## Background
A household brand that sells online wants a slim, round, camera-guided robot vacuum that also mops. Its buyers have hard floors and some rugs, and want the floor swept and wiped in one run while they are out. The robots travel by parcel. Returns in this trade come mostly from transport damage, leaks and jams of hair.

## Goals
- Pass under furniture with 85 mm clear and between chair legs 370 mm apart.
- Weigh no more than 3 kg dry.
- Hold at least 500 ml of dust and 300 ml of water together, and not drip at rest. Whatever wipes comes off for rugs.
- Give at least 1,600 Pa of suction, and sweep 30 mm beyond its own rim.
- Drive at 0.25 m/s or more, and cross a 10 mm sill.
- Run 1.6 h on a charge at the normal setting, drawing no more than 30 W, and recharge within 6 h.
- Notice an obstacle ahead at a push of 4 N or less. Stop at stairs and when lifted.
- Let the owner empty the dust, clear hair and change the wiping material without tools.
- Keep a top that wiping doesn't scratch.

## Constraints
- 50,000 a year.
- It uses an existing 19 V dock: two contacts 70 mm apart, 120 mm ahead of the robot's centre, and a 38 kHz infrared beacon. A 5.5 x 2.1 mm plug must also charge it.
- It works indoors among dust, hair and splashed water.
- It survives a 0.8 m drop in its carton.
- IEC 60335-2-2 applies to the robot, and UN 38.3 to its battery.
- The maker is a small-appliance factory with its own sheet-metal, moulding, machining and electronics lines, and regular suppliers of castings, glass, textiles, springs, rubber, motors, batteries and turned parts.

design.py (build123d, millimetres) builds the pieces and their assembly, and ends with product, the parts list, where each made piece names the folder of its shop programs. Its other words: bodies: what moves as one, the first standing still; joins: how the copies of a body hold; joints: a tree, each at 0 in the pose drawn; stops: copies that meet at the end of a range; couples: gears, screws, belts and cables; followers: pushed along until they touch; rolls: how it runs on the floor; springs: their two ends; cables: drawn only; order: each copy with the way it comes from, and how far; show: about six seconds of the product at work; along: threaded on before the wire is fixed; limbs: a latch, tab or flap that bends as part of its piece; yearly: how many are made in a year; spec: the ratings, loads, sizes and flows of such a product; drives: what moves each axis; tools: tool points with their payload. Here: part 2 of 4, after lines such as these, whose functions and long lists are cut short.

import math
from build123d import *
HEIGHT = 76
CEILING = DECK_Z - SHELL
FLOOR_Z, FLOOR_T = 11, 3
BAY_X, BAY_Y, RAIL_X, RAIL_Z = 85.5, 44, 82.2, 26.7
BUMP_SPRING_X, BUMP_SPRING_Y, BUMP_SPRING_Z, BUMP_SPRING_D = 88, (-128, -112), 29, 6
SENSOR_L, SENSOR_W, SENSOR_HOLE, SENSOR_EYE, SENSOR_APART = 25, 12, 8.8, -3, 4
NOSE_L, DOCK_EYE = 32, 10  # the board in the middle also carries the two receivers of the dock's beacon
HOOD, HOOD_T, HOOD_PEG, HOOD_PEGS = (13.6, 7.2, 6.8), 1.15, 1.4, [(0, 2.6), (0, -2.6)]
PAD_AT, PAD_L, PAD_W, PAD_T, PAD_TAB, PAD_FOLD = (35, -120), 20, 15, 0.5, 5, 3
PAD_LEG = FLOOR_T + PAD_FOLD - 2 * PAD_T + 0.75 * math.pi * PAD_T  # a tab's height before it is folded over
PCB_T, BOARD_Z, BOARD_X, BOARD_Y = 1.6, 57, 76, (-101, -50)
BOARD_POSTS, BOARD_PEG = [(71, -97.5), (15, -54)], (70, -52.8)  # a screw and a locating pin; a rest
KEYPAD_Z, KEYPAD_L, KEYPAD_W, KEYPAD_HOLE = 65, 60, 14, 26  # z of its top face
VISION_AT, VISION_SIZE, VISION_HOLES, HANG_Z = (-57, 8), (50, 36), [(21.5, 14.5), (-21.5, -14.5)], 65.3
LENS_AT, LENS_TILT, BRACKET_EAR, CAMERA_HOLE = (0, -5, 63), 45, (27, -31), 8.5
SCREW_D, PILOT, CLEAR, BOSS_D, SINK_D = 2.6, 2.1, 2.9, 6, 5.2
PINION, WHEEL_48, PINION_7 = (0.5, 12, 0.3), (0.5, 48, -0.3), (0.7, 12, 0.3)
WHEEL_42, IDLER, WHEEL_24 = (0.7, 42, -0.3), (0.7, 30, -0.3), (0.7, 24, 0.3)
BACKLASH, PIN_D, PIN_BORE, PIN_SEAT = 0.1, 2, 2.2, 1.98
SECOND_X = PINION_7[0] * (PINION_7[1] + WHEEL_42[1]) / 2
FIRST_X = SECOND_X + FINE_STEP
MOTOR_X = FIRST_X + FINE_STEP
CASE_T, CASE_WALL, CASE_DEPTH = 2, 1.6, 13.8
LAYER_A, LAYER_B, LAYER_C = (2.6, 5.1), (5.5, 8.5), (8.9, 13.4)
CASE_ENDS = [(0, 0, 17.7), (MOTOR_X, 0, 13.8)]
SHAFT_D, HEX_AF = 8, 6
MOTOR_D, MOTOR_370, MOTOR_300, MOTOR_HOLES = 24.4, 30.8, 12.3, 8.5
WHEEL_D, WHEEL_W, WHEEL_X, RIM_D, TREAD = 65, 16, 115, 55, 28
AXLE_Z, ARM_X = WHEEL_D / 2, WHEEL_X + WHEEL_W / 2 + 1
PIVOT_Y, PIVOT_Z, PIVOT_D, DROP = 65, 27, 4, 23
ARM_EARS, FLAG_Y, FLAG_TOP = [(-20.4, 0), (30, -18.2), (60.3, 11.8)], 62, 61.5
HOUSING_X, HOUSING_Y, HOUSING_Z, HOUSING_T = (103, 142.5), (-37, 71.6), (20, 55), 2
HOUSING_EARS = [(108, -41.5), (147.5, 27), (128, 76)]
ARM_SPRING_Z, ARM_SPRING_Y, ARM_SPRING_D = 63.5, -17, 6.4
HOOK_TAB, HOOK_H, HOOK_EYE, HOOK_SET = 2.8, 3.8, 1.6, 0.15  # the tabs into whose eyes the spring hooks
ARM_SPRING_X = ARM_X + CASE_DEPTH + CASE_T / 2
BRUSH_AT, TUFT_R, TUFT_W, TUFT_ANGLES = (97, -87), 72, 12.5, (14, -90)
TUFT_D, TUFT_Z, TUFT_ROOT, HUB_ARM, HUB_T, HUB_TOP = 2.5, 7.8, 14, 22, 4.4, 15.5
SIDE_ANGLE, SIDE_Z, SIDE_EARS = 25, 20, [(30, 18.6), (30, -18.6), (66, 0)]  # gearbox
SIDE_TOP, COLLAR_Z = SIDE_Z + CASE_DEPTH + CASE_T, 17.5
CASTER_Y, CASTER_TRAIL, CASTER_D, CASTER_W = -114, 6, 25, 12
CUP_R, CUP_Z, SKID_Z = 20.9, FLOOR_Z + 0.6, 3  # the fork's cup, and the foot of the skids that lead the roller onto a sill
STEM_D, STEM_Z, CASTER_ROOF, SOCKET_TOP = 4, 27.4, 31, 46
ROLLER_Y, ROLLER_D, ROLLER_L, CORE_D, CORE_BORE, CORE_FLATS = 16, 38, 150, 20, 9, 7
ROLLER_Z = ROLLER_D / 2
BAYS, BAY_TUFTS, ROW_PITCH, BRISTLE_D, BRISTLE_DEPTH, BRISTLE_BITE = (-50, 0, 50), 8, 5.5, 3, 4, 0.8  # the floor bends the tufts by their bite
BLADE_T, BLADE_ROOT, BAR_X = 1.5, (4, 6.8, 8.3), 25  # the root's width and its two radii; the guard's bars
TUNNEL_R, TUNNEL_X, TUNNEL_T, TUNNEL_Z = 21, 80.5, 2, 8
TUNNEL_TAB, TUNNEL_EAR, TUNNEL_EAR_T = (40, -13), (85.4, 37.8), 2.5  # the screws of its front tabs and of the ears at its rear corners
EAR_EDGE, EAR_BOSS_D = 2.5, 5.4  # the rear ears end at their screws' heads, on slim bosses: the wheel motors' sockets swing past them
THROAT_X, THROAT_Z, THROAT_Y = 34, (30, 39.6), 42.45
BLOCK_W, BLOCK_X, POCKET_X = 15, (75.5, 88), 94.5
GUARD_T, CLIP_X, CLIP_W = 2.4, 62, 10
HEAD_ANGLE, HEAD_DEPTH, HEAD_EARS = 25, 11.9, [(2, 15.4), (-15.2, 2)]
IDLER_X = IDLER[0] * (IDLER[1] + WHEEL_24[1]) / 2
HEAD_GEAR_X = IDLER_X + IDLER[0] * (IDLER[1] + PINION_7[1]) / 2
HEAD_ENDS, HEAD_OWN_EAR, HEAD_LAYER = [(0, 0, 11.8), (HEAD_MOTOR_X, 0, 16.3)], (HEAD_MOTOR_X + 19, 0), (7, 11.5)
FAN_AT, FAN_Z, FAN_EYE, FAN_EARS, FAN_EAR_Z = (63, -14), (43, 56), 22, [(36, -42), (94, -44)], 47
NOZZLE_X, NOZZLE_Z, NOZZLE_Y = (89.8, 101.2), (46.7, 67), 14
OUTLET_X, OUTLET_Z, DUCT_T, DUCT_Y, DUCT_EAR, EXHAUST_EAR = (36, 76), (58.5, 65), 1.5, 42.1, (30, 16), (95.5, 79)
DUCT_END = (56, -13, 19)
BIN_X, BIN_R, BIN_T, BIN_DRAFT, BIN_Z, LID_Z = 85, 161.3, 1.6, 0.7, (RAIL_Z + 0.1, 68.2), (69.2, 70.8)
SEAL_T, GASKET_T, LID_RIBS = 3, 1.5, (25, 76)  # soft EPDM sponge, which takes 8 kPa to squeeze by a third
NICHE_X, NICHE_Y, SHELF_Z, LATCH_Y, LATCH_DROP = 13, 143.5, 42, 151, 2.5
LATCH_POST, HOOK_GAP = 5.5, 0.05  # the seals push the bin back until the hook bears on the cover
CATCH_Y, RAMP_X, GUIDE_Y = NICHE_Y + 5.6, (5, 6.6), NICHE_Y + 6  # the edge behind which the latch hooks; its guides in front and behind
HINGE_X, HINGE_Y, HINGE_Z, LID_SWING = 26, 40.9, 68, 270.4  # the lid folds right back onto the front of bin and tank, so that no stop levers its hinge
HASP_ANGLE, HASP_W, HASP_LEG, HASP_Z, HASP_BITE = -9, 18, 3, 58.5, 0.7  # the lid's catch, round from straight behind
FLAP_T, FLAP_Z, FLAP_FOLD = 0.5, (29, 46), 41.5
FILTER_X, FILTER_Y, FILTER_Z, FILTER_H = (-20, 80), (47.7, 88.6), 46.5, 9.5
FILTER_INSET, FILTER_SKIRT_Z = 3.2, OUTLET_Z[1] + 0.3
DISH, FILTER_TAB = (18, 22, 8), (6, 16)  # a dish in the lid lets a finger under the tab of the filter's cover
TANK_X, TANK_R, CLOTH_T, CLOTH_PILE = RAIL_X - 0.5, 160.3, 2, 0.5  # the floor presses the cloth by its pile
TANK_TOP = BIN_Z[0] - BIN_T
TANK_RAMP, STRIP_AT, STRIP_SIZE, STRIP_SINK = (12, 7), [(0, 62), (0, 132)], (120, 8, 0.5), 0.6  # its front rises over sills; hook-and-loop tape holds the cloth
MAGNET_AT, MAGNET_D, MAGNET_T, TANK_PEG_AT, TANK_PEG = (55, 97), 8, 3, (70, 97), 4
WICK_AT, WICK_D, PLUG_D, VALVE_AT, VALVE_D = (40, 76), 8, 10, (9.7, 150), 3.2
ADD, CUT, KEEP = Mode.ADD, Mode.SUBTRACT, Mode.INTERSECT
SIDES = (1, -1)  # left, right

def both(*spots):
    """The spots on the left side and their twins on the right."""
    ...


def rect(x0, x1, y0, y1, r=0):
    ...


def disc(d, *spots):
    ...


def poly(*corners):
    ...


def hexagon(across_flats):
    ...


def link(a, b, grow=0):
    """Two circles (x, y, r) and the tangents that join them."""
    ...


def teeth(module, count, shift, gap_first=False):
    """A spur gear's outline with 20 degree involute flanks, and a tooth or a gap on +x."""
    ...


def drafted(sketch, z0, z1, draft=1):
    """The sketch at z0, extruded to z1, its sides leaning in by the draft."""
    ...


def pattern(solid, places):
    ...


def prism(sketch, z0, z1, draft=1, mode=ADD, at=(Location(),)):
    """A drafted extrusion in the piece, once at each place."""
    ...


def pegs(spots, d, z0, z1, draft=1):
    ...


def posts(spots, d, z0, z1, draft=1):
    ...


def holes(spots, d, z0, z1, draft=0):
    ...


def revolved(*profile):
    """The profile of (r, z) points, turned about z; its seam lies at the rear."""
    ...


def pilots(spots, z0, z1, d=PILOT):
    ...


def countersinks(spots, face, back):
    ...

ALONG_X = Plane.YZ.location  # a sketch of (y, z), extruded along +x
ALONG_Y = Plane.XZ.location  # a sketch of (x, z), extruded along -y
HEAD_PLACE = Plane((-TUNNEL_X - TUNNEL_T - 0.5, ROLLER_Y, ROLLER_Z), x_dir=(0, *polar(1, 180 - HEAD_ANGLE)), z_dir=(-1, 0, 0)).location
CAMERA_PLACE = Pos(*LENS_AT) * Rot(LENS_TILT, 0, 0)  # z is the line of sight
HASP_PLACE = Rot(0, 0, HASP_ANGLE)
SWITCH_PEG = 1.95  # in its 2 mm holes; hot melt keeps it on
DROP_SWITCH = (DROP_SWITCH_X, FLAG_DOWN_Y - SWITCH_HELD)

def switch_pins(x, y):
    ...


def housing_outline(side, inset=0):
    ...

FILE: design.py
def make_charging_pad(folded=True):
    """The plate lies under the floor; its two tabs pass through and are folded over it."""
    half, rise = PAD_L / 2, FLOOR_T + PAD_T
    with BuildPart() as pad:
        with BuildSketch(Plane.XZ) as section:
            top = rise if folded else PAD_LEG
            Polygon((-half, -PAD_T), (half, -PAD_T), (half, top), (-half, top), align=None)
            fillet([v for v in section.vertices() if folded or v.Y < 0], 2 * PAD_T)
            if folded:
                with Locations((0, FLOOR_T / 2)):
                    RectangleRounded(PAD_L - 2 * PAD_T, FLOOR_T, PAD_T, mode=CUT)
                with Locations((0, rise)):
                    Rectangle(PAD_L - 2 * PAD_FOLD, 3 * PAD_T, mode=CUT)
            else:
                with Locations((0, top)):
                    RectangleRounded(PAD_L - 2 * PAD_T, 2 * top, PAD_T, mode=CUT)
        extrude(amount=PAD_TAB / 2, both=True)
        prism(rect(-half + 1.5, half - 1.5, -PAD_W / 2, PAD_W / 2, 2), -PAD_T, 0, 0)
    return pad.part


def camera_bosses():
    return [(CAMERA_HOLE, 0), (-CAMERA_HOLE, 0)]


def make_camera_bracket():
    y, z, t = LENS_AT[1], LENS_AT[2], 1.5
    def tub(grow):
        floor, rear = z - 5 - grow, y + grow * math.sqrt(2) - z
        section = poly((-45 - 2 * grow, CEILING), (-26 - grow / 2, floor), (rear + floor, floor), (rear + CEILING, CEILING))
        return (ALONG_X * drafted(section, -30, 30, 0)) & drafted(rect(-20 - grow, 20 + grow, -60, 20), CEILING, 50, 1.5)
    with BuildPart() as bracket:
        add(tub(t))
        prism(rect(-BRACKET_EAR[0] - 3.5, BRACKET_EAR[0] + 3.5, BRACKET_EAR[1] - 4.5, BRACKET_EAR[1] + 4.5), HANG_Z, HANG_Z - 2, 0)
        prism(disc(5.2, *camera_bosses()), -t, -8, 1, at=[CAMERA_PLACE])
        add(tub(0), mode=CUT)
        prism(disc(8.3), 0.5, -t - 0.5, 0, CUT, [CAMERA_PLACE])
        prism(disc(PILOT, *camera_bosses()), -8, -1, 0, CUT, [CAMERA_PLACE])
        # the piece is drawn from its mould along the line of sight, and so are the ears' holes
        prism(rect(-CLEAR / 2, CLEAR / 2, -1.75, 1.75, 0.6), -4, 4, 0, CUT, [Pos(*spot, HANG_Z - 1) * Rot(LENS_TILT, 0, 0) for spot in both(BRACKET_EAR)])
    return bracket.part


# ---------------------------------------------------------------- gears and gearboxes
def make_motor_pinion():
    with BuildPart() as pinion:
        extrude(teeth(*PINION), 4.5)
        pilots([(0, 0)], 0, 4.5, PIN_D - 0.05)  # pressed on the motor's shaft
    return pinion.part


def cluster(pinion, wheel_z, top):
    """A 48-tooth wheel with a pinion on it, from z = 0."""
    with BuildPart() as gear:
        extrude(teeth(*WHEEL_48, gap_first=True), wheel_z[1] - wheel_z[0])
        extrude(teeth(*pinion), top - wheel_z[0])
        pilots([(0, 0)], 0, top - wheel_z[0], PIN_BORE)
    return gear.part


def make_first_gear():
    return cluster(PINION, LAYER_A, LAYER_B[1] + 0.1)


def make_second_gear():
    return cluster(PINION_7, LAYER_B, LAYER_C[1] + 0.1)


def webbed_wheel(spec, z0, z1, hub_d, gap_first=True):
    """A toothed rim on a thin web, in the piece that is being built."""
    prism(teeth(*spec, gap_first=gap_first), z0, z1, 0)
    pocket = disc(spec[0] * spec[1] - 6) - disc(hub_d)
    prism(pocket, z0, z0 + 1.2, 1, CUT)
    prism(pocket, z1, z1 - 1.2, 1, CUT)


def make_axle_gear():
    tip = -WHEEL_W / 2
    with BuildPart() as gear:
        webbed_wheel(WHEEL_42, *LAYER_C, 9.6)
        add(revolved((0, -0.4), (SHAFT_D / 2 - 0.4, -0.4), (SHAFT_D / 2 - 0.11, -0.1), (SHAFT_D / 2 - 0.03, 8.2), (4.8, 8.2), (4.8, LAYER_C[1] + 0.2), (3.5, LAYER_C[1] + 0.2),
                     (3.5, CASE_DEPTH + CASE_T - 0.3), (3.2, CASE_DEPTH + CASE_T), (0, CASE_DEPTH + CASE_T)))
        prism(hexagon(HEX_AF), -0.4, tip, 0.5)
        holes([(0, 0)], 4.2, CASE_DEPTH + CASE_T, 0.6, 0.7)
        pilots([(0, 0)], tip, tip + 7)
    return gear.part


def make_brush_gear():
    shoulder, tip = SIDE_TOP - HUB_TOP, SIDE_TOP - TUFT_Z - 1.7
    with BuildPart() as gear:
        webbed_wheel(WHEEL_42, *LAYER_C, 9.6)
        add(revolved((0, CASE_T + 0.2), (2.7, CASE_T + 0.2), (3, CASE_T + 0.5), (3, LAYER_C[0]), (4.8, LAYER_C[0]), (4.8, LAYER_C[1] + 0.2), (SHAFT_D / 2, LAYER_C[1] + 0.2),
                     (SHAFT_D / 2, shoulder - 0.3), (SHAFT_D / 2 - 0.3, shoulder), (0, shoulder)))
        prism(hexagon(HEX_AF), shoulder, tip, 0.5)
        holes([(0, 0)], 3.4, CASE_T + 0.2, tip - 8.6, 0.7)
        pilots([(0, 0)], tip, tip - 7.2)
    return gear.part


def make_idler():
    with BuildPart() as gear:
        webbed_wheel(IDLER, *HEAD_LAYER, 6)
        pilots([(0, 0)], *HEAD_LAYER, PIN_BORE)
    return gear.part


def make_roller_gear():
    mouth, top = -HEAD_PLACE.position.X - BLOCK_X[0], HEAD_DEPTH + CASE_T
    with BuildPart() as gear:
        prism(teeth(*WHEEL_24), *HEAD_LAYER, 0)
        add(revolved((0, -mouth), (4.6, -mouth), (4.85, -mouth + 0.3), (5, -0.5), (5, CASE_T + 0.2), (5.8, CASE_T + 0.2), (5.9, HEAD_LAYER[0]), (5.9, HEAD_LAYER[1] + 0.2), (5, HEAD_LAYER[1] + 0.2), (5, top - 0.3), (4.7, top), (0, top)))
        holes([(0, 0)], 7.2, top, -0.5, 1)
        prism(rect(-2.6, 2.6, -2.6, 2.6), -mouth, -mouth + 5.3, 0.5, CUT, [Rot(0, 0, -HEAD_ANGLE)])  # takes the roller's square peg
    return gear.part


def motor_screws(x):
    return [(x, MOTOR_HOLES), (x, -MOTOR_HOLES)]


def ears(spots, ends):
    """Lugs round the screws, which reach into the wall of a case with these ends."""
    lugs = []
    for x, y in spots:
        foot = Vector(min(max(x, ends[0][0]), ends[1][0]), 0)
        root = Vector(x, y) + (foot - Vector(x, y)).normalized() * 4
        lugs.append(link((x, y, BOSS_D / 2), (root.X, root.Y, BOSS_D / 2 + 0.4)))
    return lugs


def gear_tray(ends, depth, pins):
    """Hollows a gear case: the motor's seat at its far end, and a seat for each pin (x, top of its boss)."""
    prism(link(*ends, -CASE_WALL), depth, CASE_T, 1, CUT)
    holes([ends[1][:2]], 6.2, 0, CASE_T)
    holes(motor_screws(ends[1][0]), 2.3, 0, CASE_T)
    for x, top in pins:
        posts([(x, 0)], 4.3, CASE_T, top)
        pilots([(x, 0)], top, 0.9, PIN_SEAT)


def gear_cover(outline, depth, pins):
    """A gear case's lid, with a boss (x, its end) over each pin."""
    prism(outline, depth, depth + CASE_T)
    for x, end in pins:
        posts([(x, 0)], 4.6, depth, end)
        pilots([(x, 0)], end, depth + 1.2, PIN_D + 0.05)


CASE_PINS = [(FIRST_X, LAYER_A[0] - 0.1), (SECOND_X, LAYER_B[0] - 0.1)]
LID_PINS = [(FIRST_X, LAYER_B[1] + 0.25), (SECOND_X, LAYER_C[1] + 0.25)]
HEAD_GEAR_Z = HEAD_LAYER[1] - (LAYER_C[1] + 0.1 - LAYER_B[0])
PIVOT = (PIVOT_Y, PIVOT_Z - AXLE_Z)


def pivot_outline():
    return link((*PIVOT, 3.8), (PIVOT[0] - 5, PIVOT[1] + 1.7, 2.2))


def make_arm_case(side=1):
    tube_end = HOUSING_X[0] + HOUSING_T + 0.4 - ARM_X
    with BuildPart() as case:
        prism(link(*CASE_ENDS), CASE_DEPTH, 0)
        for lug in ears(ARM_EARS, CASE_ENDS):
            prism(lug, CASE_DEPTH, CASE_DEPTH - 8.5)
        prism(pivot_outline(), CASE_DEPTH, 0, 0.5)
        posts([PIVOT], 7.3, 0, tube_end, 0.5)
        prism(rect(FLAG_Y, FLAG_Y + 3.2, PIVOT[1] + 2, FLAG_TOP - AXLE_Z), CASE_DEPTH, 0, 0.5)  # meets the down stop and the drop switch
        gear_tray(CASE_ENDS, CASE_DEPTH, CASE_PINS)
        posts([(0, 0)], 15.6, CASE_T, LAYER_A[1])
        pilots([(0, 0)], LAYER_A[1], 0, 11.92)  # sintered bush 8 x 12 x 8
        pilots([PIVOT], tube_end, tube_end + 3, PIVOT_D + 0.2)  # the arm bears here and in its lid
        holes([PIVOT], PIVOT_D + 0.2, tube_end + 3, CASE_DEPTH, -0.6)
        pilots(ARM_EARS, CASE_DEPTH, CASE_DEPTH - 7)
        if side < 0:
            mirror(about=Plane.XZ, mode=Mode.REPLACE)
    return case.part


def make_arm_lid(side=1):
    eye = (FLAG_Y + HOOK_SET, ARM_SPRING_Z - AXLE_Z)
    with BuildPart() as lid:
        lever = rect(FLAG_Y, FLAG_Y + 6.4, PIVOT[1], eye[1] + 3.5, 1.5) + rect(FLAG_Y - 6, FLAG_Y + 2, PIVOT[1], ARM_EARS[2][1])
        lever += rect(FLAG_Y - HOOK_TAB, FLAG_Y + 2, eye[1] - HOOK_H / 2, eye[1] + HOOK_H / 2, 0.8)
        gear_cover(link(*CASE_ENDS) + ears(ARM_EARS, CASE_ENDS) + disc(7.6, PIVOT) + lever, CASE_DEPTH, LID_PINS)
        holes([(0, 0)], 7.2, CASE_DEPTH, CASE_DEPTH + CASE_T)
        holes([PIVOT], PIVOT_D + 0.2, CASE_DEPTH, CASE_DEPTH + CASE_T)
        holes([eye], HOOK_EYE, CASE_DEPTH, CASE_DEPTH + CASE_T)  # the spring hooks in
        countersinks(ARM_EARS, CASE_DEPTH + CASE_T, CASE_DEPTH)
        if side < 0:
            mirror(about=Plane.XZ, mode=Mode.REPLACE)
    return lid.part


def housing_cross_holes(side):
    """The pivot pin's holes in the inner and outer wall, the spring's eye and the gap under it: (from inboard, from outboard)."""
    bore = lambda outline, x0, x1: ALONG_X * drafted(outline, side * x0, side * x1, 0)
    pivot, eye = disc(PIVOT_D - 0.04, (PIVOT_Y, PIVOT_Z)), disc(HOOK_EYE, (ARM_SPRING_Y - HOOK_SET, ARM_SPRING_Z))
    gap = rect(ARM_SPRING_Y - 0.1, ARM_SPRING_Y + HOOK_TAB + 1, HOUSING_Z[1] + 3, ARM_SPRING_Z - HOOK_H / 2)
    return ([bore(pivot, HOUSING_X[0] - 30, HOUSING_X[0] + 3)],
            [bore(pivot, HOUSING_X[1] - 3, HOUSING_X[1] + 30), *[bore(outline, ARM_SPRING_X - 2, HOUSING_X[1] + 30) for outline in (eye, gap)]])


def motor_notch(side):
    return drafted(rect(side * (HOUSING_X[0] - 1), side * (HOUSING_X[0] + HOUSING_T + 1), MOTOR_X - 14, MOTOR_X + 12.9), HOUSING_Z[0], AXLE_Z + 13, 0.6)


def make_wheel_housing(side=1):
    (x0, x1), (z0, z1), t = HOUSING_X, HOUSING_Z, HOUSING_T
    drop = math.radians(DROP)
    stop_y = PIVOT_Y - (PIVOT_Y - FLAG_Y) / math.cos(drop) - (z1 - PIVOT_Z) * math.tan(drop)
    arch = lambda inset: (ALONG_X * drafted(disc(WHEEL_D + 8 - 2 * inset, (0, AXLE_Z)) & rect(-40, 40, z1 - 4, 80), x0, x1, 0)) & drafted(rect(x0 + inset, ARM_X + 2.6 - inset, -40, 40), z0, 80, 0.6)
    with BuildPart() as housing:
        prism(housing_outline(1), z0, z1, 0.6)
        add(arch(0))
        for x, y in HOUSING_EARS:
            prism(link((x, y, 3.6), (min(x, x1 - 2), min(max(y, HOUSING_Y[0] + 2), HOUSING_Y[1] - 2), 4)), z0, z0 + 2)
        prism(housing_outline(1, t), z0, z1 - t, 0.6, CUT)
        add(arch(t), mode=CUT)
        holes(HOUSING_EARS, CLEAR, z0, z0 + 2)
        add(motor_notch(1), mode=CUT)
        prism(rect(ARM_X - 0.7, x1 - t - 0.45, stop_y, HOUSING_Y[1] - t - 0.7), z1, z1 - t, -1, CUT)  # its front edge is the down stop
        prism(rect(ARM_X + 10, x1 - t, -1.2, 1.2), z1 - t, AXLE_Z + CASE_ENDS[0][2])  # up stop
        prism(rect(ARM_SPRING_X - 1.2, ARM_SPRING_X + 1.2, ARM_SPRING_Y - 9, ARM_SPRING_Y + HOOK_TAB), z1, ARM_SPRING_Z + HOOK_H / 2, 0.6)
        posts(switch_pins(*DROP_SWITCH), SWITCH_PEG, z1, z1 + 4, 0)
        add(sum(housing_cross_holes(1), []), mode=CUT)
        if side < 0:
            mirror(about=Plane.YZ, mode=Mode.REPLACE)
    return housing.part


def rim_profile():
    """The wheel's rim, about its middle plane: crowned, so that the tyre can't slide off."""
    return [(RIM_D / 2 - 0.3, -WHEEL_W / 2), (RIM_D / 2, 0), (RIM_D / 2 - 0.3, WHEEL_W / 2)]


def make_wheel():
    half, inner = WHEEL_W / 2, RIM_D / 2 - 2.2
    with BuildPart() as wheel:
        add(revolved((0, -1), (inner, -1), (inner + 0.15, -half), *rim_profile(), (inner + 0.15, half), (inner, 1), (5.6, 1), (5.45, half + 0.6), (0, half + 0.6)))
        spokes = [Rot(0, 0, a) for a in range(0, 360, 60)]
        prism(rect(5, inner + 0.5, -0.7, 0.7), 1, half - 1, 0.7, at=spokes)
        prism(rect(5, inner + 0.5, -0.7, 0.7), -1, -half + 1, 0.7, at=spokes)
        prism(disc(11) - disc(8), -1, -half + 1, 0.7)
        prism(hexagon(HEX_AF + 0.1), half + 0.6, 1, 0.5, CUT)
        holes([(0, 0)], CLEAR, -1, 1)
    return wheel.part


def make_tyre():
    half, base = WHEEL_W / 2, WHEEL_D / 2 - 1.5
    with BuildPart() as tyre:
        add(revolved(*rim_profile(), (base - 0.2, half), (base, 0), (base - 0.2, -half)))
        block = rect(base - 1, WHEEL_D, -2.5, 2.5) & disc(WHEEL_D)
        for way in SIDES:  # two rows of tread blocks, half a pitch apart
            prism(block, 0, way * (half - 0.5), 0.6, at=[Rot(0, 0, 360 / TREAD * (k + (way > 0) / 2)) for k in range(TREAD)])
    return tyre.part


def tube(outer, wire, length):
    with BuildPart() as coil:
        extrude(disc(outer) - disc(outer - 2 * wire), length)
    return coil.part


# An arm spring gives 9.3 N at the tyre: just under what the dry robot puts there, so that the wheels and not the cloth carry a full tank.
ARM_SPRING = {"wire": 0.8, "outer": ARM_SPRING_D, "active_coils": 46, "free_length": 47, "fitted_length": FLAG_Y - ARM_SPRING_Y, "ends": "hooks"}
BUMP_SPRING = {"wire": 0.4, "outer": BUMP_SPRING_D, "active_coils": 12, "free_length": 23.5, "fitted_length": BUMP_SPRING_Y[1] - BUMP_SPRING_Y[0], "ends": "closed"}
LATCH_SPRING = {"wire": 0.6, "outer": 7.4, "active_coils": 5, "free_length": 13.5, "fitted_length": 10, "ends": "closed"}


def make_arm_spring():
    return tube(ARM_SPRING["outer"], ARM_SPRING["wire"], ARM_SPRING["fitted_length"])


def make_bumper_spring():
    return tube(BUMP_SPRING["outer"], BUMP_SPRING["wire"], BUMP_SPRING["fitted_length"])


def make_latch_spring():
    return tube(LATCH_SPRING["outer"], LATCH_SPRING["wire"], LATCH_SPRING["fitted_length"])


# ---------------------------------------------------------------- side brushes
def make_side_case():
    with BuildPart() as case:
        prism(link(*CASE_ENDS), CASE_DEPTH, 0)
        for lug in ears(SIDE_EARS, CASE_ENDS):
            prism(lug, CASE_DEPTH, CASE_DEPTH - 2)
        gear_tray(CASE_ENDS, CASE_DEPTH, CASE_PINS)
        posts([(0, 0)], 9.6, CASE_T, LAYER_A[1])
        pilots([(0, 0)], LAYER_A[1], CASE_T, 6.2)
        holes(SIDE_EARS, CLEAR, CASE_DEPTH - 2, CASE_DEPTH)
    return case.part


def make_side_lid():
    face, nose = CASE_DEPTH + CASE_T, SIDE_TOP - HUB_TOP - 0.85  # the nose squeezes the felt washer
    with BuildPart() as lid:
        gear_cover(link(*CASE_ENDS) + ears(SIDE_EARS, CASE_ENDS), CASE_DEPTH, LID_PINS)
        posts([(0, 0)], 12, face, nose)
        prism(disc(24.4) - disc(21), face, SIDE_TOP - COLLAR_Z)  # closes the hole in the floor
        holes([(0, 0)], SHAFT_D + 0.2, nose, CASE_DEPTH, -1)
        holes(SIDE_EARS, CLEAR, CASE_DEPTH, face)
    return lid.part


def make_felt_washer():
    with BuildPart() as washer:
        extrude(disc(14.2) - disc(SHAFT_D + 0.1), 1)
    return washer.part


TUFT_PLACES = [Rot(0, 0, a) for a in (0, 120, 240)]


def make_brush_hub(drilled=True):
    low, high = TUFT_Z - HUB_T / 2, TUFT_Z + HUB_T / 2
    with BuildPart() as hub:
        add(revolved((0, high), (10, high), (10, high - 1), (9.4, low + 1.2), (8.3, low), (7, low), (6.9, TUFT_Z), (0, TUFT_Z)))
        prism(rect(8, HUB_ARM, -2.4, 2.4), high, low, 2, at=TUFT_PLACES)
        posts([(0, 0)], 10.6, high, HUB_TOP)
        prism(hexagon(HEX_AF + 0.1), HUB_TOP, TUFT_Z + 1.7, 0.5, CUT)
        holes([(0, 0)], CLEAR, TUFT_Z, high)
        if drilled:
            prism(disc(TUFT_D, (0, TUFT_Z)), TUFT_ROOT, HUB_ARM + 1, 0, CUT, [place * ALONG_X for place in TUFT_PLACES])
    return hub.part


def make_side_tuft():
    """A bundle of nylon bristles, round in the hub and heat-set to droop, which fans out on the floor."""
    rows = [(HUB_ARM + 0.2, TUFT_Z, 2.6, 2.4), (32, 5, 4.5, 3), (45, 2, 6, 2.8), (58, 1.3, 8.5, 2.4), (TUFT_R, 1.3, TUFT_W, 2.4)]  # radius, height, width, thickness
    strands = 7
    with BuildPart() as tuft:
        for r, z, w, t in rows:
            top = [(w * (k / (2 * strands) - 0.5), t / 2 * (1 if k % 2 else 0.55) * (1 - 0.5 * (k / strands - 1) ** 2)) for k in range(2 * strands + 1)]
            with BuildSketch(Plane.YZ.offset(r)):
                Polygon(*[(y, z - h) for y, h in top], *[(y, z + h) for y, h in top[::-1]], align=None)
        loft()
        prism(disc(TUFT_D - 0.06, (0, TUFT_Z)), TUFT_ROOT + 0.5, HUB_ARM + 0.2, 0, at=[ALONG_X])
    return tuft.part


# ---------------------------------------------------------------- caster
def caster_pin_hole(x0, x1):
    return ALONG_X * drafted(disc(PIN_D - 0.03, (CASTER_TRAIL, CASTER_D / 2)), x0, x1, 0)


def axle_notches():
    """The axle goes in through these, in the cup's rim."""
    return [drafted(rect(side * 12, side * (CUP_R + 1), CASTER_TRAIL - 2.5, CASTER_TRAIL + 2.5), CUP_Z, CASTER_D / 2 + 2.5) for side in SIDES]


def make_caster_fork():
    top, inner = STEM_Z + 2, CUP_R - 1.6
    with BuildPart() as fork:
        add(revolved((0, STEM_Z), (inner - 1, STEM_Z), (inner - 0.3, STEM_Z - 0.7), (inner, CUP_Z), (CUP_R, CUP_Z), (CUP_R - 0.3, top - 1.5), (CUP_R - 1.8, top), (4, top), (3.9, CASTER_ROOF - 0.1), (0, CASTER_ROOF - 0.1)))
        prism(disc(2 * CUP_R - 5) - disc(2 * CUP_R - 7.8), top, CASTER_ROOF - 0.3)  # under a knock this rim meets the roof of the well, and spares the stem's seat
        # each cheek is a skid of 26 degrees, which lifts the nose until the roller takes over
        cheek = poly((0.8 - inner, STEM_Z + 0.3), (0.8 - inner, CUP_Z + 0.3), (1.4 - inner, CUP_Z), (-0.5, SKID_Z), (CASTER_TRAIL + 1, SKID_Z), (CASTER_TRAIL + 7, CUP_Z), (CASTER_TRAIL + 7.5, STEM_Z + 0.3))
        for side in SIDES:
            x0, x1 = side * (CASTER_W / 2 + 0.15), side * (CASTER_W / 2 + 2.75)
            add((ALONG_X * drafted(cheek, x0, x1, 0)) & drafted(rect(x0, x1, -CUP_R, CUP_R), STEM_Z + 0.5, 0, 0.6))
        add(axle_notches(), mode=CUT)
        add(caster_pin_hole(-10, 10), mode=CUT)
        pilots([(0, 0)], STEM_Z, CASTER_ROOF, STEM_D - 0.08)
    return fork.part


def make_caster_roller():
    r, half = CASTER_D / 2, CASTER_W / 2
    with BuildPart() as roller:
        with BuildSketch(Plane.XZ):
            with BuildLine():
                ThreePointArc((r - 1.3, -half), (r, 0), (r - 1.3, half))
                Polyline((r - 1.3, half), (r - 2.9, half), (r - 3.1, 1), (2.9, 1), (2.75, half + 0.1), (PIN_BORE / 2, half + 0.1), (PIN_BORE / 2, -half - 0.1), (2.75, -half - 0.1), (2.9, -1), (r - 3.1, -1), (r - 2.9, -half), (r - 1.3, -half))
            make_face()
        revolve(axis=Axis.Z)
    return roller.part


STEM_GROOVE = (3.2, SOCKET_TOP + 0.2 - STEM_Z, 0.65)  # DIN 6799 clip 3.2: diameter, from, width
STEM_L, STEM_HEAD = STEM_GROOVE[1] + 2.6, (6.5, 1.3)


def make_caster_stem():
    r, (groove, z, width) = STEM_D / 2, STEM_GROOVE
    with BuildPart() as stem:
        add(revolved((0, -STEM_HEAD[1]), (STEM_HEAD[0] / 2 - 0.3, -STEM_HEAD[1]), (STEM_HEAD[0] / 2, 0.3 - STEM_HEAD[1]), (STEM_HEAD[0] / 2, 0), (r, 0), (r, STEM_L - 0.4), (r - 0.4, STEM_L), (0, STEM_L)))
        prism(disc(STEM_D + 1) - disc(groove), z, z + width, 0, CUT)
    return stem.part


# ---------------------------------------------------------------- roller head
def seal_land(y, z):
    """From its foot at (y, z) it leans like the bin's front, so that the seal is squeezed evenly."""
    return Pos(0, y, z) * Rot(BIN_DRAFT, 0, 0) * Pos(0, 0, -z) * ALONG_Y


THROAT_LAND, DUCT_LAND = seal_land(THROAT_Y, THROAT_Z[0] - 3), seal_land(DUCT_Y, OUTLET_Z[0] - DUCT_T)


def throat_room():
    return ALONG_Y * drafted(rect(-THROAT_X, THROAT_X, *THROAT_Z, 2), -THROAT_Y - 20, -ROLLER_Y - 2, 0.5)


def drive_hole():
    return HEAD_PLACE * drafted(disc(10.8), 0, -4, 0)


def tunnel(r, flare):
    """An arch round the roller, on legs that lean out by flare at the floor."""
    return ALONG_X * drafted(link((ROLLER_Y, ROLLER_Z, r), (ROLLER_Y, 0, r + flare)) & rect(-50, 50, TUNNEL_Z, 60), -100, 100, 0)


def head_tabs():
    return [rect(x - 9, x + 9, y - 4, ROLLER_Y - TUNNEL_R - 0.5, 1) for x, y in both(TUNNEL_TAB)]

def make_roller_housing():
    outer_r, end = TUNNEL_R + TUNNEL_T, TUNNEL_X + TUNNEL_T
    pocket = lambda grow: rect(TUNNEL_X - 2, POCKET_X + grow, ROLLER_Y - BLOCK_W / 2 - 0.25 - grow, ROLLER_Y + BLOCK_W / 2 + 0.25 + grow)
    length = lambda x, z0, z1: drafted(rect(-x, x, -50, 50), z0, z1, 0.6)
    with BuildPart() as housing:
        add(tunnel(outer_r, -0.3) & (length(end, ROLLER_Z, 60) + length(end, ROLLER_Z, 0)))
        for x in (CLIP_X, -CLIP_X):  # the guard's latches catch on these ledges
            prism(rect(x - CLIP_W / 2 - 0.5, x + CLIP_W / 2 + 0.5, ROLLER_Y - outer_r - 0.8, ROLLER_Y + outer_r + 0.8), ROLLER_Z, TUNNEL_Z, 3)
        prism(pocket(2), ROLLER_Z, ROLLER_Z + BLOCK_W / 2 + 2.1, 0.6)
        prism(pocket(2), ROLLER_Z, TUNNEL_Z, 0.6)
        # two tabs in front and two ears behind stand on the chassis, so that a sill under the guard bends none of them
        add([drafted(tab, SIDE_Z, SIDE_Z + 2) for tab in head_tabs()])
        holes(both(TUNNEL_TAB), CLEAR, SIDE_Z, SIDE_Z + 2)
        for side, (x, y) in zip(SIDES, both(TUNNEL_EAR)):
            prism(rect(side * (TUNNEL_X - 6), x + side * EAR_EDGE, y - BOSS_D / 2, y + BOSS_D / 2, 1.5), ROLLER_Z, ROLLER_Z + TUNNEL_EAR_T)
        holes(both(TUNNEL_EAR), CLEAR, ROLLER_Z, ROLLER_Z + TUNNEL_EAR_T)
        # throat to the bin, with the land for its seal
        prism(rect(-THROAT_X - 3, THROAT_X + 3, THROAT_Z[0] - 3, THROAT_Z[1] + 3, 4), -ROLLER_Y - 4, -THROAT_Y, 0.5, at=[ALONG_Y])
        prism(rect(-THROAT_X - 4, THROAT_X + 4, THROAT_Z[0] - 4, THROAT_Z[1] + 4), 0, -1, 0, CUT, [THROAT_LAND])
        posts([DUCT_EAR], BOSS_D + 0.4, ROLLER_Z + TUNNEL_R, OUTLET_Z[0] - DUCT_T)
        prism(disc(BOSS_D + 0.3, *HEAD_EARS), -1.5, HEAD_DEPTH - 2, 1, at=[HEAD_PLACE])
        add(tunnel(TUNNEL_R, 0.3) & length(TUNNEL_X, TUNNEL_Z, 60), mode=CUT)
        prism(pocket(0), TUNNEL_Z, ROLLER_Z + BLOCK_W / 2 + 0.1, 0.5, CUT)
        add([throat_room(), drive_hole()], mode=CUT)
        pilots([DUCT_EAR], OUTLET_Z[0] - DUCT_T, ROLLER_Z + outer_r + 1)
        prism(disc(PILOT, *HEAD_EARS), HEAD_DEPTH - 2, 0, 0, CUT, [HEAD_PLACE])
    return housing.part


def make_head_case():
    with BuildPart() as case:
        prism(link(*HEAD_ENDS), HEAD_DEPTH, 0)
        for lug, height in zip(ears([*HEAD_EARS, HEAD_OWN_EAR], HEAD_ENDS), (2, 2, 8.5)):
            prism(lug, HEAD_DEPTH, HEAD_DEPTH - height)
        gear_tray(HEAD_ENDS, HEAD_DEPTH, [(HEAD_GEAR_X, HEAD_GEAR_Z - 0.1), (IDLER_X, HEAD_LAYER[0] - 0.1)])
        holes([(0, 0)], 10.2, 0, CASE_T)
        holes(HEAD_EARS, CLEAR, HEAD_DEPTH - 2, HEAD_DEPTH)
        pilots([HEAD_OWN_EAR], HEAD_DEPTH, HEAD_DEPTH - 7)
    return case.part


def make_head_lid():
    with BuildPart() as lid:
        gear_cover(link(*HEAD_ENDS) + ears([*HEAD_EARS, HEAD_OWN_EAR], HEAD_ENDS), HEAD_DEPTH, [(x, HEAD_LAYER[1] + 0.15) for x in (HEAD_GEAR_X, IDLER_X)])
        holes([(0, 0)], 10.2, HEAD_DEPTH, HEAD_DEPTH + CASE_T)
        holes([*HEAD_EARS, HEAD_OWN_EAR], CLEAR, HEAD_DEPTH, HEAD_DEPTH + CASE_T)
    return lid.part


CORE_END = ROLLER_L / 2 - 2
# two chevrons; the tufts of one sweep the gaps of the other
BRISTLES = [(z, row + 50 * abs(z) / CORE_END - 25) for row, first in ((0, 0.25), (180, 0.75)) for bay in BAYS for z in (bay + ROW_PITCH * (first + k - BAY_TUFTS / 2) for k in range(BAY_TUFTS))]
BRISTLE_FOOT = CORE_D / 2 - BRISTLE_DEPTH


def core_bore(grow=0):
    return disc(CORE_BORE + 2 * grow) & rect(-CORE_FLATS / 2 - grow, CORE_FLATS / 2 + grow, -CORE_D, CORE_D)


def core_section():
    """A keyed tube with a T-slot for each blade."""
    (width, r0, r1), play = BLADE_ROOT, 0.1
    slot = rect(-width / 2 - play, width / 2 + play, r0 - play, r1 + play) + rect(-BLADE_T / 2 - play, BLADE_T / 2 + play, r1, CORE_D)
    return disc(CORE_D) - core_bore() - slot - Rot(0, 0, 180) * slot


def bristle_place(z, angle):
    return Pos(0, 0, z) * Rot(0, 0, angle) * Rot(0, 90, 0)


def make_roller_core():
    with BuildPart() as core:
        extrude(core_section(), CORE_END, both=True)
        blind_hole = revolved((0, BRISTLE_FOOT - 0.3 * BRISTLE_D), (BRISTLE_D / 2, BRISTLE_FOOT), (BRISTLE_D / 2, CORE_D), (0, CORE_D))
        add(pattern(blind_hole, [bristle_place(*spot) for spot in BRISTLES]), mode=CUT)
    return core.part


def make_roller_tuft():
    r, foot, tip = BRISTLE_D / 2 + 0.04, BRISTLE_FOOT + 0.2, ROLLER_D / 2 + BRISTLE_BITE
    with BuildPart() as tuft:
        add(revolved((0, foot), (r, foot), (r, CORE_D / 2 + 0.2), (2.6, tip), (0, tip)))
    return tuft.part


def make_roller_blade():
    """Its T root slides into the core, where the end caps shut it in. Two notches pass the guard's bars."""
    (width, r0, r1), tip, half = BLADE_ROOT, ROLLER_D / 2 - 0.1, BLADE_T / 2
    side = [(r0, width / 2), (r1, width / 2), (r1, half), (CORE_D / 2, half), (tip, half - 0.2)]
    with BuildPart() as blade:
        extrude(Plane.YZ * poly(*side, *[(r, -t) for r, t in side[::-1]]), CORE_END - 0.2, both=True)
        prism(rect(-2.5, 2.5, CORE_D / 2 + 0.2, ROLLER_D, 1), -BLADE_T, BLADE_T, 0, CUT, [Pos(*spot) for spot in both((BAR_X, 0))])
    return blade.part


def roller_cap():
    """Flange and keyed spigot of either end cap, with room for solvent cement; the flange's outer face is z = 2."""
    prism(disc(24), 0, 2)
    prism(core_bore(-0.03), 0, -5, 0.5)
    prism(core_bore(-0.1), -5, -5.6, 30)


def make_drive_cap():
    with BuildPart() as cap:
        roller_cap()
        prism(rect(-2.55, 2.55, -2.55, 2.55, 0.5), 2, 7.3, 0.5)
        holes([(0, 0)], 3.8, -5.6, 0, 1)
        holes([(0, 0)], 2.2, 0, 5.8, 1)
    return cap.part


def make_idle_cap():
    with BuildPart() as cap:
        roller_cap()
        holes([(0, 0)], 3.04, 2, -5.6, 0.5)  # knurled pin 3 x 16
    return cap.part


def make_bearing_block():
    half, length = BLOCK_W / 2, BLOCK_X[1] - BLOCK_X[0]
    with BuildPart() as block:
        prism(rect(-half, half, -half, half, 1.5), 0, length, 0.5)
        prism(rect(1.5 - half, half - 1.5, 1.5 - half, half - 1.5, 1) - disc(8.8), 0, length - 2, 0.7, CUT)
        pilots([(0, 0)], 0, 6, 5.93)  # sintered bush 3 x 6 x 6
        holes([(0, 0)], 4, 6, length - 2, 1)
    return block.part


GUARD_CLIPS, GUARD_SKIRT = [Rot(0, 0, turn) * Pos(x, 0) for turn in (0, 180) for x in (CLIP_X, -CLIP_X)], TUNNEL_R + TUNNEL_T + 1
BARB_Z = ROLLER_Z + 0.65


def clip_window():
    """The steel that moulds a latch's barb passes here."""
    return rect(-CLIP_W / 2 - 0.5, CLIP_W / 2 + 0.5, GUARD_SKIRT - 1.5, GUARD_SKIRT)


def make_roller_guard():
    z0, skirt = TUNNEL_Z - GUARD_T, GUARD_SKIRT
    with BuildPart() as guard:
        frame = rect(-TUNNEL_X - 2, TUNNEL_X + 2, -skirt - 2.6, skirt + 2.6, 3) + rect(0, POCKET_X + 2, -10, 10, 2)
        mouths = [rect(x0 + 1.5, x1 - 1.5, -17.2, 17.2, 2) for x0, x1 in zip((-78, -BAR_X, BAR_X), (-BAR_X, BAR_X, 78))]
        prism(frame - mouths, TUNNEL_Z, z0, 3)
        prism(rect(BLOCK_X[0] + 5, BLOCK_X[1] + 1, -1, 1), TUNNEL_Z, ROLLER_Z - BLOCK_W / 2 - 0.1)  # holds the bearing block up
        prism(rect(BLOCK_X[1] + 0.1, BLOCK_X[1] + 2.1, -6, 6), TUNNEL_Z, ROLLER_Z + 1)  # and in
        # four barbs with a ramp on both sides: the guard holds 35 N, and is pulled off end by end
        hook = poly((skirt, TUNNEL_Z - 1), (skirt + 1.5, TUNNEL_Z - 1), (skirt + 1.1, BARB_Z + 2), (skirt + 0.1, BARB_Z + 2), (skirt - 0.8, BARB_Z + 0.4), (skirt - 0.8, BARB_Z), (skirt - 0.1, BARB_Z - 0.7))
        prism(clip_window(), z0, TUNNEL_Z, 0, CUT, GUARD_CLIPS)
        add(pattern((ALONG_X * drafted(hook, -CLIP_W, CLIP_W, 0)) & drafted(rect(-CLIP_W / 2, CLIP_W / 2, 0, 40), z0, 30), GUARD_CLIPS))
    return guard.part


LIP = [(17, 0), (24, 0), (24, -1.2), (17.6, -1.2), (14, -5.3), (13.3, -4.8)]


def make_rubber_lip():
    with BuildPart() as lip:
        extrude(Plane.YZ * poly(*LIP), ROLLER_L / 2, both=True)
    return lip.part


# ---------------------------------------------------------------- air path
def seal(x, z):
    """A foam ring round an opening from x[0] to x[1] and z[0] to z[1]."""
    with BuildPart() as ring:
        extrude(rect(x[0] - 3.1, x[1] + 3.1, z[0] - 3.1, z[1] + 3.1, 4) - rect(*x, *z, 1.5), SEAL_T)
    return ring.part


def make_throat_seal():
    return seal((-THROAT_X, THROAT_X), THROAT_Z)


def make_outlet_seal():
    return seal(OUTLET_X, OUTLET_Z)


def make_fan_seal():
    with BuildPart() as ring:
        extrude(disc(FAN_EYE + 6.4) - disc(FAN_EYE), 1.5)
    return ring.part


def duct_plan(grow, rear):
    """From the bin's outlet to a round end over the blower's eye."""
    x0, x1 = OUTLET_X
    return link(DUCT_END, ((x0 + x1) / 2, DUCT_Y + 2.5, (x1 - x0) / 2), grow) & rect(0, 100, -50, rear)


def duct_room():
    (z0, z1) = OUTLET_Z
    return drafted(duct_plan(0, DUCT_Y + 1), z0 - 1, z1 + 1, 0) & (ALONG_Y * drafted(rect(0, 100, z0, z1), -DUCT_Y - 1, 40, 0.5))


def make_inlet_duct():
    (x0, x1), (z0, z1) = OUTLET_X, (OUTLET_Z[0] - DUCT_T, OUTLET_Z[1] + DUCT_T)
    with BuildPart() as duct:
        prism(duct_plan(DUCT_T + 0.3, DUCT_Y - 0.2), z0, z1)
        prism(rect(x0 - 3.2, x1 + 3.2, DUCT_Y - 1.8, DUCT_Y), z0, z1 + DUCT_T, BIN_DRAFT)
        prism(rect(x0 - 3.2, x1 + 3.2, DUCT_Y - 1.8, DUCT_Y), z0, z0 - DUCT_T, 0.5)
        prism(link((*DUCT_EAR, 3.6), (DUCT_EAR[0] + 10, DUCT_EAR[1], 4.5)), z0, z0 + 2)
        posts([FAN_AT], FAN_EYE - 0.3, z0, FAN_Z[1] - 1)  # this spigot in the blower's eye keeps the duct from turning about its screw
        add(duct_room(), mode=CUT)
        holes([FAN_AT], FAN_EYE - 2.4, FAN_Z[1] - 1, OUTLET_Z[0] + 1, 1)
        holes([DUCT_EAR], CLEAR, z0, z0 + 2)
    return duct.part


def exhaust_room():
    return ALONG_Y * drafted(rect(NOZZLE_X[0] - 0.1, NOZZLE_X[1] + 0.1, NOZZLE_Z[0] - 0.1, NOZZLE_Z[1] + 0.1, 1.5), 6 - NOZZLE_Y, -EXHAUST_EAR[1] + 5, 0.5)


def make_exhaust_duct():
    (x0, x1), (z0, z1), t = NOZZLE_X, NOZZLE_Z, 1.3
    with BuildPart() as duct:
        prism(rect(x0 - t, x1 + t, NOZZLE_Y - 5, EXHAUST_EAR[1] - 6), z0 - t, z1 + t, 0.5)
        prism(link((*EXHAUST_EAR, 3.6), (EXHAUST_EAR[0], EXHAUST_EAR[1] - 7, 5)), z0 - t, z0 + 0.4)
        add(exhaust_room(), mode=CUT)
        holes([EXHAUST_EAR], CLEAR, z0 - t, z0 + 1)
    return duct.part


# ---------------------------------------------------------------- dust bin and water tank
def cassette_outline(half, r, inset=0, front=BAY_Y):
    with BuildSketch() as outline:
        Circle(r - inset)
        add(rect(inset - half, half - inset, front + inset, 200), mode=KEEP)
        fillet(outline.vertices(), max(3.6 - inset, 0.6))
    return outline.sketch


def niche_outline(grow=0):
    """The recess for the latch, in the bin's rear wall."""
    return rect(-NICHE_X - grow, NICHE_X + grow, NICHE_Y - grow, 200)


def hinge_hole(x0, x1, d):
    return ALONG_X * drafted(disc(d, (HINGE_Y, HINGE_Z)), x0, x1, 0)


def bin_windows():
    return [ALONG_Y * drafted(rect(*x, *z, 1.5), -BAY_Y + 2, -BAY_Y - 3, 0) for x, z in (((-THROAT_X, THROAT_X), THROAT_Z), (OUTLET_X, OUTLET_Z))]


HASP_Y, BARB_X = BIN_R + 0.3, HASP_W / 2 - HASP_LEG - 0.6


def make_dust_bin():
    (z0, z1), outline = BIN_Z, cassette_outline(BIN_X, BIN_R)
    with BuildPart() as tub:
        prism(outline, z1, z0, BIN_DRAFT)
        prism(cassette_outline(BIN_X, BIN_R, BIN_T) - niche_outline(BIN_T), z1, z0 + BIN_T, BIN_DRAFT, CUT)
        prism(niche_outline(), SHELF_Z, z1, -0.5, CUT)  # the shelf that is left carries the latch's spring
        prism(niche_outline(), SHELF_Z - 2, z0, -0.5, CUT)
        for side in SIDES:  # upright ribs, between which the latch slides
            prism(rect(side * RAMP_X[0], side * RAMP_X[1], NICHE_Y - 0.5, NICHE_Y + 0.1), SHELF_Z, z1, 0)
            prism(rect(side * (NICHE_X - 1.7), side * (NICHE_X + 0.8), GUIDE_Y, GUIDE_Y + 1.6), SHELF_Z, z1, 0.5)
        holes([(0, LATCH_Y)], LATCH_POST + 0.2, SHELF_Z - 2, SHELF_Z)
        posts(both(MAGNET_AT), MAGNET_D + 3.4, z0 + BIN_T, z0 + MAGNET_T + BIN_T)
        holes(both(MAGNET_AT), MAGNET_D + 0.2, z0, z0 + MAGNET_T + 0.05, 0.5)
        for (x, y), slack in zip(both(TANK_PEG_AT), (0, 0.8)):  # a hole and a slot for the tank's pegs
            pocket = lambda r: link((x - slack, y, r), (x + slack, y, r)) if slack else disc(2 * r, (x, y))
            prism(pocket(TANK_PEG / 2 + 1.6), z0 + BIN_T, z0 + TANK_PEG + 2)
            prism(pocket(TANK_PEG / 2 + 0.15), z0, z0 + TANK_PEG + 0.4, 2, CUT)
        barb = poly((BIN_R - 1, HASP_Z + 0.1), (HASP_Y + HASP_BITE, HASP_Z + 0.1), (HASP_Y + HASP_BITE, HASP_Z + 0.9), (BIN_R + 0.05, z1), (BIN_R - 1, z1))
        prism(barb, -BARB_X, BARB_X, 0, at=[HASP_PLACE * ALONG_X])  # the lid's hasp slides down it and snaps under
        lug = disc(5.2, (HINGE_Y, HINGE_Z)) + poly((HINGE_Y, HINGE_Z - 2.5), (BAY_Y + 1, HINGE_Z - 2.9), (BAY_Y + 1, z1), (BAY_Y - 0.2, z1), (HINGE_Y + 1.5, HINGE_Z + 2))
        for side in SIDES:
            prism(lug, side * HINGE_X, side * (HINGE_X + 3), 0, at=[ALONG_X])
        add(hinge_hole(-BAY_X, BAY_X, PIN_D - 0.03), mode=CUT)
        add(bin_windows(), mode=CUT)
    return tub.part


def make_inlet_flap():
    """Hangs inside the bin over the throat. The air stream lifts it; dirt presses it shut."""
    with BuildPart() as flap:
        extrude(rect(-THROAT_X - 2, THROAT_X + 2, *FLAP_Z, 1.5), FLAP_T)
        prism(rect(-6.5, 6.5, FLAP_FOLD - 1, FLAP_FOLD + 1, 0.9), 0, FLAP_T, 0, CUT, [Pos(17 * (k - 1.5), 0) for k in range(4)])  # slots soften the fold
    return flap.part


def filter_outline(inset=0):
    return rect(FILTER_X[0] + inset, FILTER_X[1] - inset, FILTER_Y[0] + inset, FILTER_Y[1] - inset, max(2.4 - inset, 0.5))


def lid_window():
    return ALONG_Y * drafted(rect(*OUTLET_X, *OUTLET_Z, 1.5), -FILTER_Y[0] + 1, -FILTER_Y[0] - 2.5, 0)


def hasp_window():
    half = HASP_W / 2 - HASP_LEG
    return HASP_PLACE * drafted(rect(-half, half, HASP_Y - 0.5, HASP_Y + 6), HASP_Z - 0.1, LID_Z[1] + 1, -0.5)


def filter_tab(grow=0):
    half, mid = FILTER_TAB[1] / 2 + grow, sum(FILTER_Y) / 2
    return rect(FILTER_X[0] - FILTER_TAB[0], FILTER_X[0] + 4, mid - half, mid + half, 2)


def make_bin_lid():
    (z0, z1), third, mid = LID_Z, (FILTER_X[1] - FILTER_X[0] - 6) / 3, sum(FILTER_Y) / 2
    dish = lambda wall: rect(FILTER_X[0] - DISH[0] - wall, FILTER_X[0] + wall, mid - DISH[1] / 2 - wall, mid + DISH[1] / 2 + wall, 1 + wall)
    with BuildPart() as lid:
        prism(cassette_outline(BIN_X, BIN_R - 0.6) - niche_outline(), z1, z0)
        prism(filter_outline(), z0, FILTER_Z, 0.5)
        prism(dish(1.5), z0, z1 - DISH[2] - 1.5)
        prism(filter_outline(1.5), z1, FILTER_Z + 1.5, 0.5, CUT)
        prism(dish(0), z1, z1 - DISH[2], 1, CUT)
        prism(filter_tab(0.3), z1, z0 - 0.1, 1, CUT)
        for k in range(3):
            x = FILTER_X[0] + 3 + k * third
            prism(rect(x + 1.5, x + third - 1.5, FILTER_Y[0] + 4.5, FILTER_Y[1] - 4.5, 2), FILTER_Z, FILTER_Z + 1.5, 0, CUT)
        knuckle = disc(4.8, (HINGE_Y, HINGE_Z)) + poly((HINGE_Y, HINGE_Z), (HINGE_Y + 2.35, HINGE_Z - 0.4), (BAY_Y - 0.2, z0), (BAY_Y + 1, z0), (BAY_Y + 1, z1 - 0.1), (HINGE_Y + 1, z1 - 0.1), (HINGE_Y, HINGE_Z + 2.3))
        for side in SIDES:
            prism(knuckle, side * (HINGE_X - 4.2), side * (HINGE_X - 0.2), 0, at=[ALONG_X])
        # the hasp: two springy legs and a bar with a lip, which a finger pulls off the bin's barb with 4 N
        prism(rect(-HASP_W / 2, HASP_W / 2, BIN_R - 3, HASP_Y + 0.5), z1, z0, 0.5, at=[HASP_PLACE])
        prism(rect(-HASP_W / 2, HASP_W / 2, HASP_Y - 0.1, HASP_Y + 1.45), z1, HASP_Z - 2.4, 0.5, at=[HASP_PLACE])
        prism(rect(-BARB_X, BARB_X, HASP_Y + 0.5, HASP_Y + 3.2, 0.8), HASP_Z - 0.1, HASP_Z - 1.9, 1, at=[HASP_PLACE])
        add([hinge_hole(-BAY_X, BAY_X, PIN_BORE), lid_window(), hasp_window()], mode=CUT)
    return lid.part


def make_lid_gasket():
    with BuildPart() as gasket:
        extrude(cassette_outline(BIN_X, BIN_R - 0.6) - niche_outline() - (cassette_outline(BIN_X, BIN_R - 0.6, 3.05) - niche_outline(3.05)), GASKET_T)
    return gasket.part


def make_filter_mesh():
    with BuildPart() as mesh:
        extrude(filter_outline(1.9), 0.5)
    return mesh.part


def make_filter_seal():
    """A foam band round the filter, and another round its cover: each seals in the lid's shaft, and holds there with 5 N."""
    with BuildPart() as ring:
        extrude(filter_outline(0.9) - filter_outline(FILTER_INSET), SEAL_T)
    return ring.part


def make_filter_cover():
    (z0, z1), rib = LID_Z, FILTER_INSET + 0.7
    with BuildPart() as cover:
        prism(filter_outline(1.7) + filter_tab(), z1, z0, 0.5)
        prism(filter_outline(FILTER_INSET - 0.03) - filter_outline(FILTER_INSET + 1.4), z0, FILTER_SKIRT_Z, 0.5)
        for x in (FILTER_X[0] + rib, FILTER_X[1] - rib):  # these ribs hold the filter down by its frame
            prism(rect(x - 0.6, x + 0.6, FILTER_Y[0] + 6, FILTER_Y[1] - 6), FILTER_SKIRT_Z, FILTER_Z + 2 + FILTER_H, 0.7)
    return cover.part


def latch_pocket():
    """It cores out the hook's stem from the front, under the ramp."""
    return ALONG_Y * drafted(rect(-RAMP_X[0], RAMP_X[0], SHELF_Z + LATCH_SPRING["fitted_length"] + 2.2, LID_Z[1] - 1.6), 1 - NICHE_Y, -NICHE_Y - 3.2, 1)


def make_bin_latch():
    seat, top, half, catch = SHELF_Z + LATCH_SPRING["fitted_length"], LID_Z[1] - 2, NICHE_X - 0.25, CATCH_Y - HOOK_GAP
    plan = lambda t: (rect(t - half, half - t, NICHE_Y + 0.2 + t, GUIDE_Y - 0.2 - t) + rect(1.7 + t - half, half - 1.7 - t, NICHE_Y + 3, 200)) & disc(2 * (BIN_R - 0.8 - t))
    with BuildPart() as latch:
        prism(plan(0), SHELF_Z + LATCH_DROP, seat + 2, 0.5)  # the thumb presses on this tray, whose skirt meets the shelf
        prism(plan(1.6), SHELF_Z + LATCH_DROP, seat, 0.5, CUT)
        posts([(0, LATCH_Y)], LATCH_POST, seat, SHELF_Z - 2, 0.5)  # it passes the shelf; the screw is tightened on its end, which sets the hook's height
        prism(rect(-half + 0.1, half - 0.1, NICHE_Y + 0.35, NICHE_Y + 5.7) - rect(1.9 - half, half - 1.9, NICHE_Y - 1, NICHE_Y + 3.2), seat + 2, top, 0.5)
        # the hook: a ramp of 33 degrees over its whole width starts under the cover's edge, so that the bin latches when it is pushed home
        ramp = poly((NICHE_Y + 0.3, seat + 2), (catch, seat + 2), (catch, CEILING + 1.5), (NICHE_Y + 4.6, CEILING + 1.5), (NICHE_Y + 0.45, LID_Z[1] - 0.4))
        add((ALONG_X * drafted(ramp, -NICHE_X, NICHE_X, 0)) & drafted(rect(-RAMP_X[1] - 0.3, RAMP_X[1] + 0.3, NICHE_Y - 1, CATCH_Y + 1), seat + 2, HEIGHT, 0.6))
        for side in SIDES:  # narrow runners without draft keep the hook upright between the bin's ribs
            prism(rect(side * (RAMP_X[0] + 0.2), side * RAMP_X[1], NICHE_Y + 0.2, NICHE_Y + 1), SHELF_Z + LATCH_DROP, top, 0)
            prism(rect(side * (half - 1.4), side * (half - 0.3), GUIDE_Y - 1, GUIDE_Y - 0.15), SHELF_Z + LATCH_DROP, top, 0)
        add(latch_pocket(), mode=CUT)
        pilots([(0, LATCH_Y)], SHELF_Z - 2, seat)
    return latch.part


PLUG_AT = (0, NICHE_Y + 7.6)


def under_ramp(lift=0):
    length, height = TANK_RAMP
    low = CLOTH_T + lift - height
    return ALONG_X * drafted(poly((BAY_Y - length, low), (BAY_Y + 2 * length, low), (BAY_Y - length, low + 3 * height)), -BAY_X, BAY_X, 0)


def strip_outline(grow=0):
    return rect(-STRIP_SIZE[0] / 2 - grow, STRIP_SIZE[0] / 2 + grow, -STRIP_SIZE[1] / 2 - grow, STRIP_SIZE[1] / 2 + grow)


def make_water_tank():
    floor = CLOTH_T + BIN_T
    with BuildPart() as tank:
        add(drafted(cassette_outline(TANK_X, TANK_R), TANK_TOP, CLOTH_T) - under_ramp())
        add(drafted(cassette_outline(TANK_X, TANK_R, BIN_T), TANK_TOP, floor) - under_ramp(BIN_T + 0.2), mode=CUT)
        prism(rect(-0.6, 0.6, 70, 125), floor, TANK_TOP, 0.5)  # baffle
        posts(both(WICK_AT), WICK_D + 2, floor, floor + 1)
        holes(both(WICK_AT), WICK_D - 1, CLOTH_T, floor + 1)  # they squeeze the wicks
        prism(strip_outline(0.3), CLOTH_T, CLOTH_T + STRIP_SINK, 0, CUT, [Pos(*spot) for spot in STRIP_AT])
    return tank.part


def make_tank_lid():
    z0, z1 = TANK_TOP, BIN_Z[0]
    with BuildPart() as lid:
        prism(cassette_outline(TANK_X, TANK_R), z0, z1)
        prism(cassette_outline(TANK_X, TANK_R, BIN_T + 0.1) - cassette_outline(TANK_X, TANK_R, BIN_T + 1.3), z0, z0 - 1.5)
        posts(both(MAGNET_AT), MAGNET_D + 3.4, z0, z0 - MAGNET_T)
        holes(both(MAGNET_AT), MAGNET_D + 0.2, z1, z1 - MAGNET_T - 0.05, 0.5)
        posts(both(TANK_PEG_AT), TANK_PEG, z1, z1 + TANK_PEG, 10)  # they find the bin, and take the cloth's drag
        holes([PLUG_AT], PLUG_D, z0, z1)
        holes([VALVE_AT], VALVE_D - 0.3, z0, z1)
    return lid.part


def make_tank_plug():
    r = PLUG_D / 2
    with BuildPart() as plug:
        add(revolved((0, 0), (r - 1.8, 0), (r - 1.8, -3.4), (r - 0.4, -3.4), (r + 0.5, -2), (r + 0.25, -1.7), (r + 0.25, 0), (r + 1.8, 0), (r + 1.8, 1.5), (1.5, 1.5), (1.5, 6), (0, 6)))
    return plug.part


def make_wick():
    with BuildPart() as wick:
        extrude(disc(WICK_D), 4)
    return wick.part


def make_mop_cloth():
    with BuildPart() as cloth:
        extrude(cassette_outline(TANK_X, TANK_R, 0.5, BAY_Y + TANK_RAMP[0]), CLOTH_T + CLOTH_PILE)
    return cloth.part


def make_battery_pad():
    with BuildPart() as pad:
        extrude(rect(-15, 15, -18, 18, 3), 1.5)
    return pad.part


# ---------------------------------------------------------------- circuit boards, bare
def bare_board(outline, spots, hood=()):
    with BuildPart() as board:
        extrude(outline, PCB_T)
        add(pegs(spots, CLEAR, 0, PCB_T, 0) + pegs(hood, HOOD_PEG + 0.1, 0, PCB_T, 0), mode=CUT)
    return board.part


def make_main_board():
    return bare_board(rect(-BOARD_X, BOARD_X, *BOARD_Y, 2), both(*BOARD_POSTS))


def make_button_board():
    return bare_board(rect(-KEYPAD_L / 2, KEYPAD_L / 2, -KEYPAD_W / 2, KEYPAD_W / 2, 2), both((KEYPAD_HOLE, 0)))


def make_sensor_board():
    return bare_board(rect(-SENSOR_L / 2, SENSOR_L / 2, -SENSOR_W / 2, SENSOR_W / 2, 1), [(SENSOR_HOLE, 0)], [(SENSOR_EYE + x, y) for x, y in HOOD_PEGS])


def make_nose_board():
    return bare_board(rect(-NOSE_L / 2, NOSE_L / 2, -SENSOR_W / 2, SENSOR_W / 2, 1), [], HOOD_PEGS)


# ---------------------------------------------------------------- bought parts
def cross_recess(top, size):
    prism(rect(-size, size, -0.3, 0.3), top, top - 1.1, 0, CUT, [Location(), Rot(0, 0, 90)])


def make_tapping_screw(length):
    r = SCREW_D / 2
    with BuildPart() as screw:
        add(revolved((0, -length), (0.25, -length), (r, 2.08 - length), (r, 0), (2.45, 0), (2.45, 1.25), (1.65, 2.16), (0, 2.16)))
        cross_recess(2.16, 1.2)
    return screw.part


def make_sunk_screw():
    r = SCREW_D / 2
    with BuildPart() as screw:
        add(revolved((0, -8), (0.25, -8), (r, -6), (r, r - SINK_D / 2), (SINK_D / 2, 0), (0, 0)))
        cross_recess(0, 1.2)
    return screw.part


def make_motor_screw():
    with BuildPart() as screw:
        add(revolved((0, -4), (0.75, -4), (1, -3.76), (1, 0), (2, 0), (2, 0.7), (1.2, 1.6), (0, 1.6)))
        cross_recess(1.6, 0.9)
    return screw.part
